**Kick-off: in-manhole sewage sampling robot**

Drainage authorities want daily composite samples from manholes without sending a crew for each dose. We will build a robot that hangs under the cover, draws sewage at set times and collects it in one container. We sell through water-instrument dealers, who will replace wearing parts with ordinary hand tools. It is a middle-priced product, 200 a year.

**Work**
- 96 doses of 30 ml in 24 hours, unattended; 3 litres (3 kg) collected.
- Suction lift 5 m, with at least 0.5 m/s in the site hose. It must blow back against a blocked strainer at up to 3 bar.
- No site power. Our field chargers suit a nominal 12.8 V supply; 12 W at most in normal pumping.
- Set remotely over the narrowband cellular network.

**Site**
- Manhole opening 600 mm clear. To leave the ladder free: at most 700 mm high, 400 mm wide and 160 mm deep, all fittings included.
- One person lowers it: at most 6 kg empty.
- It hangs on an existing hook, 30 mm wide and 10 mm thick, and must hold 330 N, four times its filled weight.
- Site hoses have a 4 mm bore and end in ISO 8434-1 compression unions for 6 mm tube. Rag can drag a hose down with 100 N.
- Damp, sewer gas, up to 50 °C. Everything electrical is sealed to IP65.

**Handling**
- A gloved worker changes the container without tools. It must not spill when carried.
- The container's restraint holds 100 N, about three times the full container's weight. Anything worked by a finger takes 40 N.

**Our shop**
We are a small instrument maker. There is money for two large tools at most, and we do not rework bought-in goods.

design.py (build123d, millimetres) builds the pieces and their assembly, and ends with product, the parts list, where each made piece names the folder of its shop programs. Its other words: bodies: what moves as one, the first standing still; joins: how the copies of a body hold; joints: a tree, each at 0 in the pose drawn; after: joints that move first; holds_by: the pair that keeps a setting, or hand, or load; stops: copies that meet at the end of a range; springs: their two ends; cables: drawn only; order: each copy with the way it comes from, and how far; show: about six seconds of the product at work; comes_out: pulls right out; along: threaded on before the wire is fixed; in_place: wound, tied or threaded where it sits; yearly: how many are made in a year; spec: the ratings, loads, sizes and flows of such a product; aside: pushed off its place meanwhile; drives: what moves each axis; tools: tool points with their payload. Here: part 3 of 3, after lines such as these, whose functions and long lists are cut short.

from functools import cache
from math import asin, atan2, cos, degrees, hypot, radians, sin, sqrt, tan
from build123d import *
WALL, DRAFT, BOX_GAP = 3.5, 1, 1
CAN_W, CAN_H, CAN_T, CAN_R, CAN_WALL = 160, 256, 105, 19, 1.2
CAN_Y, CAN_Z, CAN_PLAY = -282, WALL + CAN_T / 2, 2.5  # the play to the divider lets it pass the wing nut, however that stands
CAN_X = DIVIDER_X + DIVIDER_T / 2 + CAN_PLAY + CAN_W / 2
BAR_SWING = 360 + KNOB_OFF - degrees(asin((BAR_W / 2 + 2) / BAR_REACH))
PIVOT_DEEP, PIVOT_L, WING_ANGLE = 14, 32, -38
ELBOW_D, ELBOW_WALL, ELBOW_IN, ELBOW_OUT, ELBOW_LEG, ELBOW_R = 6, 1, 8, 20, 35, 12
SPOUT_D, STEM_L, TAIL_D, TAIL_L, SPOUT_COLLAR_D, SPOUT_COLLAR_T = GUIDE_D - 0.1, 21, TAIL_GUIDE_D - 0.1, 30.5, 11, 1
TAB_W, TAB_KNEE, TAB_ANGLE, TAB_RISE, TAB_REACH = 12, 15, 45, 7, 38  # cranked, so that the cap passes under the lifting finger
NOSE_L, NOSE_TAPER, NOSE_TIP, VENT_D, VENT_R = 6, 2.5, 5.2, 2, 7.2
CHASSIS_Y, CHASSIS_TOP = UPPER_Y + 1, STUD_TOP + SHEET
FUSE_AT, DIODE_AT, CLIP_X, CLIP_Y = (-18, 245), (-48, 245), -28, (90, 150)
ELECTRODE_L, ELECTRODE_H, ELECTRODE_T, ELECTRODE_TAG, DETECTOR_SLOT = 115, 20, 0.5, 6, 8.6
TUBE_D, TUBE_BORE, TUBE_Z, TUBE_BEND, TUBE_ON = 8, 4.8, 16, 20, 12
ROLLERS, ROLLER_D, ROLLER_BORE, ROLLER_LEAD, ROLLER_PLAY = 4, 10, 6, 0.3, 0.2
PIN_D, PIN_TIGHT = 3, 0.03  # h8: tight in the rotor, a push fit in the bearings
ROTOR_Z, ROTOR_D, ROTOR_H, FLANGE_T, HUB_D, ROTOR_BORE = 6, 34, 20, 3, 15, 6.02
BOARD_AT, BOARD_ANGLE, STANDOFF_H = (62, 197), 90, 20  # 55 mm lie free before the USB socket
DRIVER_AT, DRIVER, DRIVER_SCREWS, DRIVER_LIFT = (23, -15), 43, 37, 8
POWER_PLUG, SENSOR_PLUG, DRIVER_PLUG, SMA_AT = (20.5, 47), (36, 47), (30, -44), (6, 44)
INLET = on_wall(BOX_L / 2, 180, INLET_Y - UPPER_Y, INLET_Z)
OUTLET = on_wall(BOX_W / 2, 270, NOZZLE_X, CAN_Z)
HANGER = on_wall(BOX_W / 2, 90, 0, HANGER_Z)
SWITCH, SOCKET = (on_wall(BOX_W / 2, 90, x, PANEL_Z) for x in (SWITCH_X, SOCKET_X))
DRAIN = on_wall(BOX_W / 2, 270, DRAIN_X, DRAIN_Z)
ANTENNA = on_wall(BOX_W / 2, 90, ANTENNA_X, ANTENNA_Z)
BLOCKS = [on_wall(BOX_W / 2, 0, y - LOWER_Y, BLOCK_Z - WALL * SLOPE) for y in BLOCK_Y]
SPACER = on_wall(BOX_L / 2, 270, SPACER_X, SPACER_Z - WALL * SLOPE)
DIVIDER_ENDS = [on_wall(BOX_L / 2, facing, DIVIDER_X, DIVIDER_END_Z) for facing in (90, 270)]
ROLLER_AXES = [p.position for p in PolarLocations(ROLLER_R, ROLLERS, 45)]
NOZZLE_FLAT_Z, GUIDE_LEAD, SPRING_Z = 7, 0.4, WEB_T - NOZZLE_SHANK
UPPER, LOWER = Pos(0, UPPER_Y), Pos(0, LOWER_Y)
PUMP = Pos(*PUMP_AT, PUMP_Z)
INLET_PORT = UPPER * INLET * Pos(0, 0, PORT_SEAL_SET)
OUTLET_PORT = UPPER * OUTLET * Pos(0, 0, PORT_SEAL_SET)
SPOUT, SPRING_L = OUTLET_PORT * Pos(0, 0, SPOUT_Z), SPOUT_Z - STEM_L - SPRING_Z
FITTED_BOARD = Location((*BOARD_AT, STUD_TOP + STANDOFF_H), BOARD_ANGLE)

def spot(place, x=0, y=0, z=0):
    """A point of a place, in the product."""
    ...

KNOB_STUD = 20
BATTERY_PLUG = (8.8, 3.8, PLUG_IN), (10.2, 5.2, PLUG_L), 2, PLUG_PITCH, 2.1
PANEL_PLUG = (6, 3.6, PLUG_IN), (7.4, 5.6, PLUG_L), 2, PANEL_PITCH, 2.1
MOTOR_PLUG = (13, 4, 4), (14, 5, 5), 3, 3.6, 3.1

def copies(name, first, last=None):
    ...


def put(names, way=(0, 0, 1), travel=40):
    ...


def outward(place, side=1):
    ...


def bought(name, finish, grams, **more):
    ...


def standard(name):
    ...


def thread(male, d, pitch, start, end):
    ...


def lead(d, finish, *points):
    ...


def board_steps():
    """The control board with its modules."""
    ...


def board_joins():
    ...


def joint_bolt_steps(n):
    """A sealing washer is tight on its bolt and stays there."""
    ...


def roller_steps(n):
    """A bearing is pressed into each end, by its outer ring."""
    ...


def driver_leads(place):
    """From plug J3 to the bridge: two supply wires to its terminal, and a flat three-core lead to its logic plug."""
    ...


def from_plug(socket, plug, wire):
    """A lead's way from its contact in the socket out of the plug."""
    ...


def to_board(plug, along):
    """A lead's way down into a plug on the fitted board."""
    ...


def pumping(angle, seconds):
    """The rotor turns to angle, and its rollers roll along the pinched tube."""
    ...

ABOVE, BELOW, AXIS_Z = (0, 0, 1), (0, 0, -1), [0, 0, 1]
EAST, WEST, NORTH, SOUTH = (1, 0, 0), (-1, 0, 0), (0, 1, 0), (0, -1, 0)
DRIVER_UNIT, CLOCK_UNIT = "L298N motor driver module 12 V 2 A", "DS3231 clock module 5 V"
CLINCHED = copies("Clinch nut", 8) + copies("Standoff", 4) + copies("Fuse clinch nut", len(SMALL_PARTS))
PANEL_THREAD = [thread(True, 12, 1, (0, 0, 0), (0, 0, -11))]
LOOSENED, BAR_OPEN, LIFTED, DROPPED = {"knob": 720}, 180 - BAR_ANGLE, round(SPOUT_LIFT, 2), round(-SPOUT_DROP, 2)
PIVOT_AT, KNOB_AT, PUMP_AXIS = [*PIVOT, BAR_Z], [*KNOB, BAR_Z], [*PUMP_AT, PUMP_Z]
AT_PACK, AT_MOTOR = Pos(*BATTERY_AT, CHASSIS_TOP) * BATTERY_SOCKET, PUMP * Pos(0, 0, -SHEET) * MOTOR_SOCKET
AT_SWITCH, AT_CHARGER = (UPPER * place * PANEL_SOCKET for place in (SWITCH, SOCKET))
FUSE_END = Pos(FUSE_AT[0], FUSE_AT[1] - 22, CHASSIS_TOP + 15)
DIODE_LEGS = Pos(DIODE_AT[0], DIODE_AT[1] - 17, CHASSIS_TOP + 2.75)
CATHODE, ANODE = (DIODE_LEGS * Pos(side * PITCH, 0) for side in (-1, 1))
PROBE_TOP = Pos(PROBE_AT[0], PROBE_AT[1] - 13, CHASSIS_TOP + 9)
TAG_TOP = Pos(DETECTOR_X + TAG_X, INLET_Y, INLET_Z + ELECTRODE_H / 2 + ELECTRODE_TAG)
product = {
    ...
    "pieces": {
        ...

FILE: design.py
        "Charge diode": bought("Schottky blocking diode 45 V 5 A, isolated TO-220", "black plastic", 2),
        "Leak probe": bought("two-prong leak probe 5 V with lead", "black plastic", 6),
        # switch and socket seal on O-rings of their own under the flange
        "Main switch": bought("latching push switch 24 V 5 A, sealed IP67, M12", "stainless steel", 12, threads=PANEL_THREAD),
        "Charge socket": bought("DC charge socket 24 V 5 A with cap, sealed IP67, M12", "black plastic", 8, threads=PANEL_THREAD),
        "Antenna": bought("NB-IoT adhesive antenna 80 x 20 with SMA lead", "black plastic", 8),
        "Battery plug": bought("XT30 keyed plug 15 A", "yellow plastic", 1.5),
        "Panel plug": bought("keyed two-pole plug 3 A, 2.5 mm pitch", "white plastic", 0.5),
        "Motor plug": bought("keyed six-pole plug 2 A, 2.0 mm pitch", "white plastic", 0.5),
        "Logic plug": bought("keyed three-pole plug, 2.54 mm pitch", "white plastic", 0.4),
        "Module socket": bought("low socket strip 1 x 6, 2.54 mm pitch", "black plastic", 0.5),
        "Cable clip": bought("adhesive nylon cable clip 16 x 16", "white plastic", 0.6, material="PA6"),
        "Controller": bought("Arduino Mega 2560 controller module 5 V", "#14505c plastic", 37),
        "Motor driver": bought(DRIVER_UNIT, "#b3202c plastic", 10),
        "Driver heat sink": bought(DRIVER_UNIT, "black paint", 12),
        "Motor terminal": bought(DRIVER_UNIT, "#3558c8 plastic", 1.5),
        "Supply terminal": bought(DRIVER_UNIT, "#3558c8 plastic", 2),
        "Clock module": bought(CLOCK_UNIT, "#24406e plastic", 5),
        "Minus contact": bought(CLOCK_UNIT, "stainless steel", 0.1, material="phosphor bronze", flexible=True),
        "Plus contact": bought(CLOCK_UNIT, "stainless steel", 0.1, material="phosphor bronze", flexible=True),
        "Clock cell": bought("CR2032 coin cell 3 V", "stainless steel", 3),
        "Logger module": bought("microSD card module 5 V", "#1c5f86 plastic", 5),
        "Knob": bought("six-lobe star knob 24 mm with M4 x 20 stud", "black plastic", 6, threads=[thread(True, 4, 0.7, (0, 0, 0), (0, 0, -KNOB_STUD))]),
        "Knob washer": bought("nylon spacer washer 4.2 x 10 x 5", "#f2e2b8 plastic", 0.4, material="PA6"),  # under the bar, on the insert
        "Lid gasket": bought("silicone sponge cord 2.2 mm, bonded into a loop", "white foam", 3, material="foam"),  # round cord drawn square
        "Sealing washer": bought("bonded sealing washer M6, EPDM on stainless", "black rubber", 1, material="rubber EPDM"),  # drawn without its steel back
        "Inlet seal": bought("EPDM flat seal 10 x 18 x 2", "black rubber", 0.4, material="rubber EPDM"),
        "Outlet seal": bought("EPDM flat seal 12 x 18 x 2", "black rubber", 0.3, material="rubber EPDM"),
        "Backing washer": bought("ISO 7093 wide washer M6, stainless", "stainless steel", 2.8),
        "Driver spacer": bought("brass hex spacer M3 x 8", "brass", 1, threads=[thread(False, 3, 0.5, (0, 0, DRIVER_LIFT), (0, 0, 0))]),
        "Lid insert": {"bought": "INSERT M4x6"},
        "Floor insert": {"bought": "INSERT M3x4"},
        "Track insert": {"bought": "INSERT M4x6"},
        "Clamp insert": {"bought": "INSERT M3x4"},
        "Clinch nut": {"bought": "CLINCH M4"},
        "Fuse clinch nut": {"bought": "CLINCH M3"},
        "Standoff": {"bought": f"STANDOFF M3x{STANDOFF_H}"},
        "Pivot washer": bought("nylon washer 6.2 x 12 x 1.2", "#f2e2b8 plastic", 0.1, material="PA6"),
        "Pivot sleeve": bought("stainless spacer sleeve 4.2 x 6 x 10", "stainless steel", 1.1, material="stainless steel 304"),
        "Seat washer": bought("ISO 7093 wide washer M4, stainless", "stainless steel", 0.8),
        "Wave washer": standard("DIN137 M6"),
        "Top washer": standard("ISO7089 M4"),
        "Pivot stud": standard(f"ROD M4x{PIVOT_L}"),
        "Wing nut": standard("DIN315 M4"),
        "Lid screw": standard("ISO4762 M4x12"),
        "Joint bolt": standard("ISO4762 M6x25"),
        "Lock nut": standard("ISO7040 M6"),
        "Hanger nut": standard("ISO4035 M6"),
        # the three fine-pitch nuts are lock nuts of ISO 8675 form
        "Inlet nut": standard("ISO4035 M10x1"),
        "Outlet nut": standard("ISO4035 M12x1"),
        "Panel nut": standard("ISO4035 M12x1"),
        "Divider screw": standard("ISO10642 M4x16"),
        "Block screw": standard("ISO10642 M4x12"),
        "Motor screw": standard("ISO10642 M3x12"),
        "Cover screw": standard("ISO4762 M3x12"),
        "Track screw": standard("ISO4762 M4x20"),
        "Clamp screw": standard("ISO4762 M3x10"),
        "Set screw": standard("ISO4026 M3x5"),
        "Roller pin": standard(f"ISO2338 {PIN_D}x{ROTOR_H}"),
        "Chassis screw": standard("ISO7380 M3x6"),
        "Board screw": standard("ISO7380 M3x6"),
        "Mounting screw": standard("ISO7380 M3x8"),
        "Spacer screw": standard("ISO7380 M3x5"),
        "Foot screw": standard("ISO7380 M4x6"),
    },
    "bodies": {
        "frame": ["Upper box-1"],
        "rotor": ["Rotor-1", "Gearmotor shaft-1", "Set screw-1", "Bearing inner ring-1", *copies("Roller pin", ROLLERS), *copies("Roller bearing inner ring", 2 * ROLLERS)],
        **{f"roller {n}": [f"Roller-{n}", *copies("Roller bearing outer ring", 2 * n - 1, 2 * n)] for n in range(1, ROLLERS + 1)},
        "bar": ["Swing bar-1"],
        "knob": ["Knob-1"],
        "wing nut": ["Wing nut-1"],
        "spout": ["Spout-1", "Spout tab-1"],
        "can": ["Can-1", "Cap-1", "Septum-1", "Scale strip-1"],
    },
    "joins": [
        # the inserts are melted in with a hot tip
        *([name, "Upper box-1", "press"] for name in copies("Lid insert", 8) + copies("Floor insert", 4)),
        *([name, "Lower box-1", "press"] for name in copies("Lid insert", 9, 16)),
        *([name, "Pump housing-1", "press"] for name in copies("Track insert", 2) + copies("Clamp insert", 2)),
        *([name, "Chassis-1", "press"] for name in CLINCHED),
        *([name, "Rotor-1", "press"] for name in copies("Roller pin", ROLLERS) + ["Bearing inner ring-1"]),
        *([name, f"Roller-{n}", "press"] for n in range(1, ROLLERS + 1) for name in copies("Roller bearing outer ring", 2 * n - 1, 2 * n)),
        *([name, "Detector body-1", "glue"] for name in copies("Electrode", 2)),
        *([name, "Pump tube-1", "clamp"] for name in copies("Hose clip", 2)),
        ["Lid gasket-1", "Lid-1", "press"],
        ["Pivot stud-1", "Divider-1", "glue"],  # epoxy in the thread
        ["Set screw-1", "Rotor-1", "glue"],  # thread locker: the pump reverses
        *([name, "Gearmotor-1", "glue"] for name in copies("Motor screw", 4)),  # thread locker
        *([name, "Hanger-1", "glue"] for name in copies("Hanger nut", 2)),  # silicone sealant, so no water follows the thread
        ["Antenna-1", "Upper box-1", "glue"],  # self-adhesive
        *([name, "Chassis-1", "glue"] for name in copies("Cable clip", 2)),  # self-adhesive
        ["Desiccant-1", "Lid-1", "glue"],  # self-adhesive
        ["Drain valve-1", "Upper box-1", "press"],
        # the plugs' sprung contacts hold them
        ["Battery plug-1", "Battery-1", "press"], ["Motor plug-1", "Gearmotor-1", "press"],
        ["Panel plug-1", "Main switch-1", "press"], ["Panel plug-2", "Charge socket-1", "press"],
        ["Inlet elbow-1", "Inlet bush-1", "solder"],  # silver brazed with a torch
        ["Spout tab-1", "Spout-1", "solder"],  # silver brazed against the collar
        ["Guide screw-1", "Outlet nozzle-1", "glue"],  # thread locker: it is set a fifth of a turn off the keyway's floor
        ["Outlet barb-1", "Outlet nozzle-1", "glue"],  # thread sealant, which keeps the box tight
        ["Pump tube-1", "Inlet bush-1", "press"],
        ["Pump tube-1", "Outlet barb-1", "press"],
        ["Battery pad-1", "Battery strap-1", "glue"],
        ["Scale strip-1", "Can-1", "glue"],  # self-adhesive
        *board_joins(),
    ],
    "joints": [
        {"name": "pump", "type": "hinge", "on": "frame", "moves": "rotor", "at": PUMP_AXIS, "axis": AXIS_Z},
        *({"name": f"roller {n}", "type": "hinge", "on": "rotor", "moves": f"roller {n}", "at": list(spot(PUMP, p.X, p.Y, TUBE_Z)), "axis": AXIS_Z}
          for n, p in enumerate(ROLLER_AXES, 1)),
        {"name": "knob", "type": "screw", "on": "frame", "moves": "knob", "at": KNOB_AT, "axis": AXIS_Z, "pitch": 0.7, "range": [0, 3600], "comes_out": True},
        {"name": "wing nut", "type": "screw", "on": "frame", "moves": "wing nut", "at": PIVOT_AT, "axis": AXIS_Z, "pitch": 0.7, "range": [0, 3600], "comes_out": True},
        {"name": "bar", "type": "hinge", "on": "frame", "moves": "bar", "at": PIVOT_AT, "axis": AXIS_Z, "range": [0, round(BAR_SWING, 1)],
         "after": LOOSENED, "holds_by": ["Knob-1", "Swing bar-1"]},
        {"name": "spout", "type": "slide", "on": "frame", "moves": "spout", "at": list(spot(SPOUT)), "axis": list(outward(SPOUT, -1)), "range": [DROPPED, LIFTED],
         "after": {**LOOSENED, "bar": BAR_OPEN, "can": 110}},
        {"name": "can", "type": "slide", "on": "frame", "moves": "can", "at": [CAN_X, CAN_Y + CAN_H / 2, CAN_Z], "axis": AXIS_Z, "range": [0, 110],
         "after": {**LOOSENED, "bar": BAR_OPEN, "spout": LIFTED}, "comes_out": True, "holds_by": "hand"},
    ],
    "stops": [
        {"joint": "bar", "at": 0, "between": ["Swing bar-1", "Knob-1"]},
        {"joint": "bar", "at": round(BAR_SWING, 1), "between": ["Swing bar-1", "Knob-1"]},
        {"joint": "spout", "at": DROPPED, "between": ["Spout-1", "Guide screw-1"]},
        {"joint": "spout", "at": LIFTED, "between": ["Spout tab-1", "Outlet nozzle-1"]},
        {"joint": "can", "at": 0, "between": ["Can-1", "Lower box-1"]},
    ],
    "springs": [{"copy": "Spout spring-1", "from": ["frame", list(spot(OUTLET_PORT, z=SPRING_Z))], "to": ["spout", list(spot(SPOUT, z=-STEM_L))]}],
    # The bridge drops 2.55 V and leaves the motor 10.2 V: 370 rpm, 0.14 N m at 0.9 A and 0.29 N m at the board's limit of 1.8 A.
    # Two rollers press 49 N each: their bearings and end faces take 0.015 N m, flexing the tube about 0.07, and a lift of 5 m 0.01.
    # 1.25 ml a turn gives 460 ml a minute, 0.6 m/s in a suction hose of 4 mm bore, and a 30 ml dose in 24 turns.
    "drives": [{"joint": "pump", "by": ["Gearmotor-1", "Gearmotor shaft-1"], "rated": 0.14, "peak": 0.29, "speed": 2220, "brake": False}],
    "tools": [{"on": "Can-1", "at": [CAN_X, CAN_Y + CAN_H / 2, CAN_Z], "payload_kg": 3}],
    # Rails
    #   12.8 V, 1.1 A running and 2 A peak: battery, its keyed plug, fuse T2 A, main switch, plug J1. The switch is the stop: it cuts the bridge and the board.
    #   5 V, 0.5 A: step-down converter on the board, for controller, clock, logger, encoder, oscillator and current limit.
    #   3.3 V, 0.3 A: regulator on the board, for the modem.
    # Loads and inputs
    #   pump motor, 0.9 A: L298N bridge, fed and steered from plug J3; two wires from its terminal to the motor's plug.
    #     It would stall at 3.3 A, so a shunt and comparator on the board chop the bridge's enable at 1.8 A; the controller reads the current and stops on a jam.
    #   pump encoder, detector electrodes and leak probe: plug J2, four cores, two and two. A wet probe stops the pump.
    #   antenna: coaxial lead to the SMA socket J4
    #   charge socket, 14.6 V 1.5 A: through the blocking diode and the fuse to the pack, so its contacts are dead and a reversed charger is blocked; its return goes to J1
    #     The socket's plus goes to the diode's anode, and its cathode to the fuse.
    # Switch and socket are plugged: the chassis is wired and tested on the bench, and lifts out whole.
    "cables": [
        lead(2, "red plastic", *from_plug(AT_PACK, BATTERY_PLUG, 0), (spot(FUSE_END, -9, -13, 13), EAST), (spot(FUSE_END, y=-11), BELOW)),
        lead(2, "red plastic", *from_plug(AT_SWITCH, PANEL_PLUG, 0), (spot(FUSE_END, -24, 10, 52), (1, 0, -0.5)), (spot(FUSE_END, y=11), BELOW)),
        lead(2, "red plastic", *from_plug(AT_SWITCH, PANEL_PLUG, 1), (spot(FUSE_END, -14, -6, 52), EAST), *to_board(POWER_PLUG, -1.25)),
        lead(2, "black plastic", *from_plug(AT_PACK, BATTERY_PLUG, 1), (spot(FUSE_END, 14, -5, 28), (1, 0, 0.5)), *to_board(POWER_PLUG, 1.25)),
        lead(2, "red plastic", *from_plug(AT_CHARGER, PANEL_PLUG, 0), (spot(DIODE_LEGS, -24, 2, 56), (1, 0, -0.5)), (spot(ANODE, z=30), BELOW),
             (spot(ANODE), BELOW)),
        lead(2, "red plastic", (spot(CATHODE), ABOVE), (spot(FUSE_END, -17, -4, 20), EAST), (spot(FUSE_END, y=7), BELOW)),
        lead(2, "black plastic", *from_plug(AT_CHARGER, PANEL_PLUG, 1), (spot(FUSE_END, -50, -2, 62), EAST), (spot(FUSE_END, 10, -2, 56), EAST),
             *to_board(POWER_PLUG, 3.75)),
        *(lead(1.4, finish, *from_plug(AT_MOTOR, MOTOR_PLUG, 1 + k), (spot(AT_MOTOR, 16, 2, 18 - 4 * k), EAST), (spot(AT_MOTOR, 32 - 3 * k, 10, -10), NORTH),
               (spot(FITTED_BOARD, -48, DRIVER_AT[1] - 5.5 - 5 * k, 18), NORTH), (spot(FITTED_BOARD, DRIVER_AT[0] - 21.25, DRIVER_AT[1] - 5.5 - 5 * k, 15.2), NORTH))
          for k, finish in zip((1, 0), ("red plastic", "black plastic"))),
        lead(3, "grey plastic", *from_plug(AT_MOTOR, MOTOR_PLUG, 0), (spot(AT_MOTOR, -15, 2, 17), WEST), (spot(AT_MOTOR, -26, 10, -6), NORTH),
             (spot(FITTED_BOARD, -45, 34, 28), NORTH), (spot(FITTED_BOARD, 16, 32, 42), NORTH), *to_board(SENSOR_PLUG, -3)),
        lead(2, "white plastic", (spot(PROBE_TOP), ABOVE), (spot(PROBE_TOP, -3, 9, 7), (-0.3, 1, 0)), (spot(PROBE_TOP, -14, 28, 9), (-1, 1, 0.2)), (spot(AT_MOTOR, -34, 18, 4), NORTH),
             (spot(FITTED_BOARD, -45, 40, 32), NORTH), (spot(FITTED_BOARD, 22, 37, 48), NORTH), *to_board(SENSOR_PLUG, 6)),
        *(lead(1.5, "yellow plastic", (spot(TAG_TOP, y=side * (DETECTOR_SLOT - ELECTRODE_T) / 2), ABOVE), (spot(TAG_TOP, side - 13, 22, 4), (-0.5, 0.6, -1)),
               *(((CLIP_X + side, y + dy, CHASSIS_TOP + 3.5), NORTH) for y in CLIP_Y for dy in (-3, 3)), (spot(FUSE_END, side, -40, 32), (0.3, 1, 1)),
               (spot(FITTED_BOARD, 22, 56 - side, 62), (0.5, 1, 0)), *to_board(SENSOR_PLUG, 3 + side)) for side in (-1, 1)),
        lead(1.8, "black plastic", (spot(UPPER * ANTENNA, z=-WALL - 3.5), SOUTH), (spot(FITTED_BOARD, 14, 24, 62), (-1, -0.5, 0)), (spot(FITTED_BOARD, *SMA_AT, 11), BELOW)),
        *driver_leads(FITTED_BOARD),
    ],
    "order": [
        put("Upper box-1"),
        put(copies("Lid insert", 8) + copies("Floor insert", 4), travel=120),
        {"group": "can box", "steps": [
            put("Lower box-1"), put(copies("Lid insert", 9, 16)),
            put("Divider-1", travel=120), put(copies("Divider screw", 3), BELOW),
            put("Divider screw-4", outward(DIVIDER_ENDS[0])), put("Divider screw-5", outward(DIVIDER_ENDS[1])),
            *(put(f"Divider shim-{n}", place.y_axis.direction, 35) for n, place in enumerate(DIVIDER_ENDS, 1)),
            put(copies("Side block", 2), travel=120), put(copies("Block screw", 4), outward(BLOCKS[0])),
            put("Bottom spacer-1", travel=120), put(copies("Block screw", 5, 6), outward(SPACER)),
            put("Pivot stud-1")]},
        put("Drain valve-1", outward(DRAIN), 15),
        *(step for n in range(1, 5) for step in (joint_bolt_steps(n), put(f"@bolt {n}", NORTH, 30))),
        put(copies("Joint wedge", 2), SOUTH), put("@can box", SOUTH),  # the bolts carry the wedges and pilot the box
        put(copies("Backing washer", 4), SOUTH, 15), put(copies("Lock nut", 4), SOUTH, 15),
        {"group": "hanger", "steps": [
            put("Hanger-1"), put(copies("Hanger nut", 2), outward(HANGER, -1), 25), put(copies("Sealing washer", 5, 6), outward(HANGER, -1), 25)]},
        put("@hanger", outward(HANGER)),
        put(copies("Backing washer", 5, 6), outward(HANGER, -1), 15), put(copies("Lock nut", 5, 6), outward(HANGER, -1), 15),
        {"group": "inlet", "steps": [put("Inlet elbow-1"), put("Inlet bush-1", outward(INLET, -1)), put("Inlet seal-1", outward(INLET, -1))]},
        put("@inlet", outward(INLET)), put("Inlet nut-1", outward(INLET, -1), 30),
        {"group": "spout", "steps": [put("Spout-1"), put("Spout tab-1", outward(OUTLET, -1), 60)]},
        {"group": "outlet", "steps": [
            put("Outlet nozzle-1"), put("Outlet seal-1", outward(OUTLET, -1)), put("Spout spring-1", outward(OUTLET)), put("@spout", outward(OUTLET), 50),
            put("Guide screw-1", WEST, 10)]},
        put("@outlet", outward(OUTLET)), put("Outlet nut-1", outward(OUTLET, -1), 30),
        {"group": "outlet barb", "steps": [put("Outlet barb-1"), put("Spout seal-1", outward(OUTLET), 15)]},
        put("@outlet barb", outward(OUTLET, -1), 20),
        put(["Main switch-1", "Charge socket-1"], outward(SWITCH)), put(copies("Panel nut", 2) + ["Antenna-1"], outward(SWITCH, -1), 20),
        *(roller_steps(n) for n in range(1, ROLLERS + 1)),
        {"group": "rotor", "steps": [
            put("Rotor-1"),
            *(step for n, p in enumerate(ROLLER_AXES, 1) for step in (put(f"@roller {n}", p.normalized(), 20), put(f"Roller pin-{n}"))),
            put(["Bearing outer ring-1", "Bearing inner ring-1"])]},
        {"group": "housing", "steps": [put("Pump housing-1"), put(copies("Clamp insert", 2)), put(copies("Track insert", 2), NORTH)]},
        {"group": "pump", "steps": [
            put("Pump bracket-1"), put(["Gearmotor-1", "Gearmotor shaft-1"], BELOW, 110), put("Motor plug-1", SOUTH, 10), put("@housing"),
            put(copies("Motor screw", 4)), put("@rotor"), put("Set screw-1", NORTH, 20), put("Pump cover-1"), put(copies("Cover screw", 2))]},
        {"group": "detector", "steps": [put("Detector body-1"), put(copies("Electrode", 2))]},
        {"group": "strap", "steps": [put("Battery strap-1"), put("Battery pad-1", BELOW)]},
        board_steps(),
        {"group": "chassis", "steps": [
            put("Chassis-1"), put(CLINCHED, BELOW),
            put("@detector"), put(copies("Mounting screw", 4, 5), BELOW),
            put("@pump"), put(copies("Foot screw", 4)),
            put("Battery-1"), put("@strap", travel=60), put(copies("Foot screw", 5, 8)),
            put("Battery plug-1", EAST, 10), put(["Fuse holder-1", "Charge diode-1", "Leak probe-1", *copies("Cable clip", 2)]), put(copies("Mounting screw", 3)),
            put("@board"), put(copies("Board screw", 4))]},
        put("@chassis", travel=130), put(copies("Chassis screw", 4), travel=120),
        put(copies("Panel plug", 2), outward(SWITCH, -1), 10),
        {"put": ["Pump tube-1"], "in_place": "threaded"},  # laid into the open slots and round the bare rollers, its clips already on it
        {"put": copies("Hose clip", 2), "along": "Pump tube-1"},
        put("Tube clamp-1"), put(copies("Clamp screw", 2)),
        put("Pump track-1", NORTH, 50), put(copies("Track screw", 2), NORTH, 25),
        {"group": "lid", "steps": [put("Lid-1"), put(["Lid gasket-1", "Desiccant-1"], BELOW)]},
        put("@lid"), put(copies("Lid screw", 8)),
        {"group": "cap", "steps": [put("Cap-1"), put("Septum-1", SOUTH)]},
        {"group": "can", "steps": [put("Can-1"), put("Scale strip-1"), put("@cap", NORTH)]},
        put("@can", travel=120) | {"aside": dict.fromkeys(("Spout-1", "Spout tab-1"), list(outward(SPOUT, -NOSE_L - 1)))},
        put(["Seat washer-1", "Knob washer-1"]), put("Pivot sleeve-1"), put("Wave washer-1"), put("Pivot washer-1"),
        put("Swing bar-1"), put("Top washer-1"), put("Wing nut-1"), put("Knob-1"),
    ],
    "show": [
        pumping(-360, 0.5), pumping(720, 1), pumping(0, 0.6),
        {"move": LOOSENED, "seconds": 0.4},
        {"move": {"bar": BAR_OPEN}, "seconds": 0.9},
        {"move": {"spout": LIFTED}, "seconds": 0.3},
        {"move": {"can": 110}, "seconds": 0.7},
        {"move": {"spout": DROPPED}, "seconds": 0.2},
        {"move": {"spout": LIFTED}, "seconds": 0.3},
        {"move": {"can": 0}, "seconds": 0.7},
        {"move": {"spout": 0}, "seconds": 0.2},
        {"move": {"bar": 0}, "seconds": 0.8},
        {"move": {"knob": 0}, "seconds": 0.4},
    ],
    "spec": {
        "size": [621, 323, 140],
        "grams": 5300,
        "volts": 12.8, "watts": 12, "ip": 65,  # the upper box only; the can's box is open
        # 3 bar is what the rollers' pinch holds, in a purge against a blocked strainer
        "flows": [{"of": "water", "bar": 3, "in": list(spot(INLET_PORT, ELBOW_LEG - 2, 0, ELBOW_OUT)), "out": list(spot(SPOUT, z=NOSE_L - 2)), "bore": 3.9}],
        "loads": [{"on": "Hanger-1", "newtons": 330, "way": [0, 1, 0]},  # four times the filled weight
                  {"on": "Inlet elbow-1", "newtons": 100, "way": [0, -1, 0]},  # the hose, dragged by rag
                  {"on": "Spout tab-1", "newtons": 40, "way": [0, 1, 0], "at": list(spot(SPOUT, 0, TAB_REACH - 8, -TAB_RISE))},  # a finger; 27 N lifts it
                  {"on": "Swing bar-1", "newtons": 100, "way": [0, 0, 1]}],  # three times the full can
    },
}
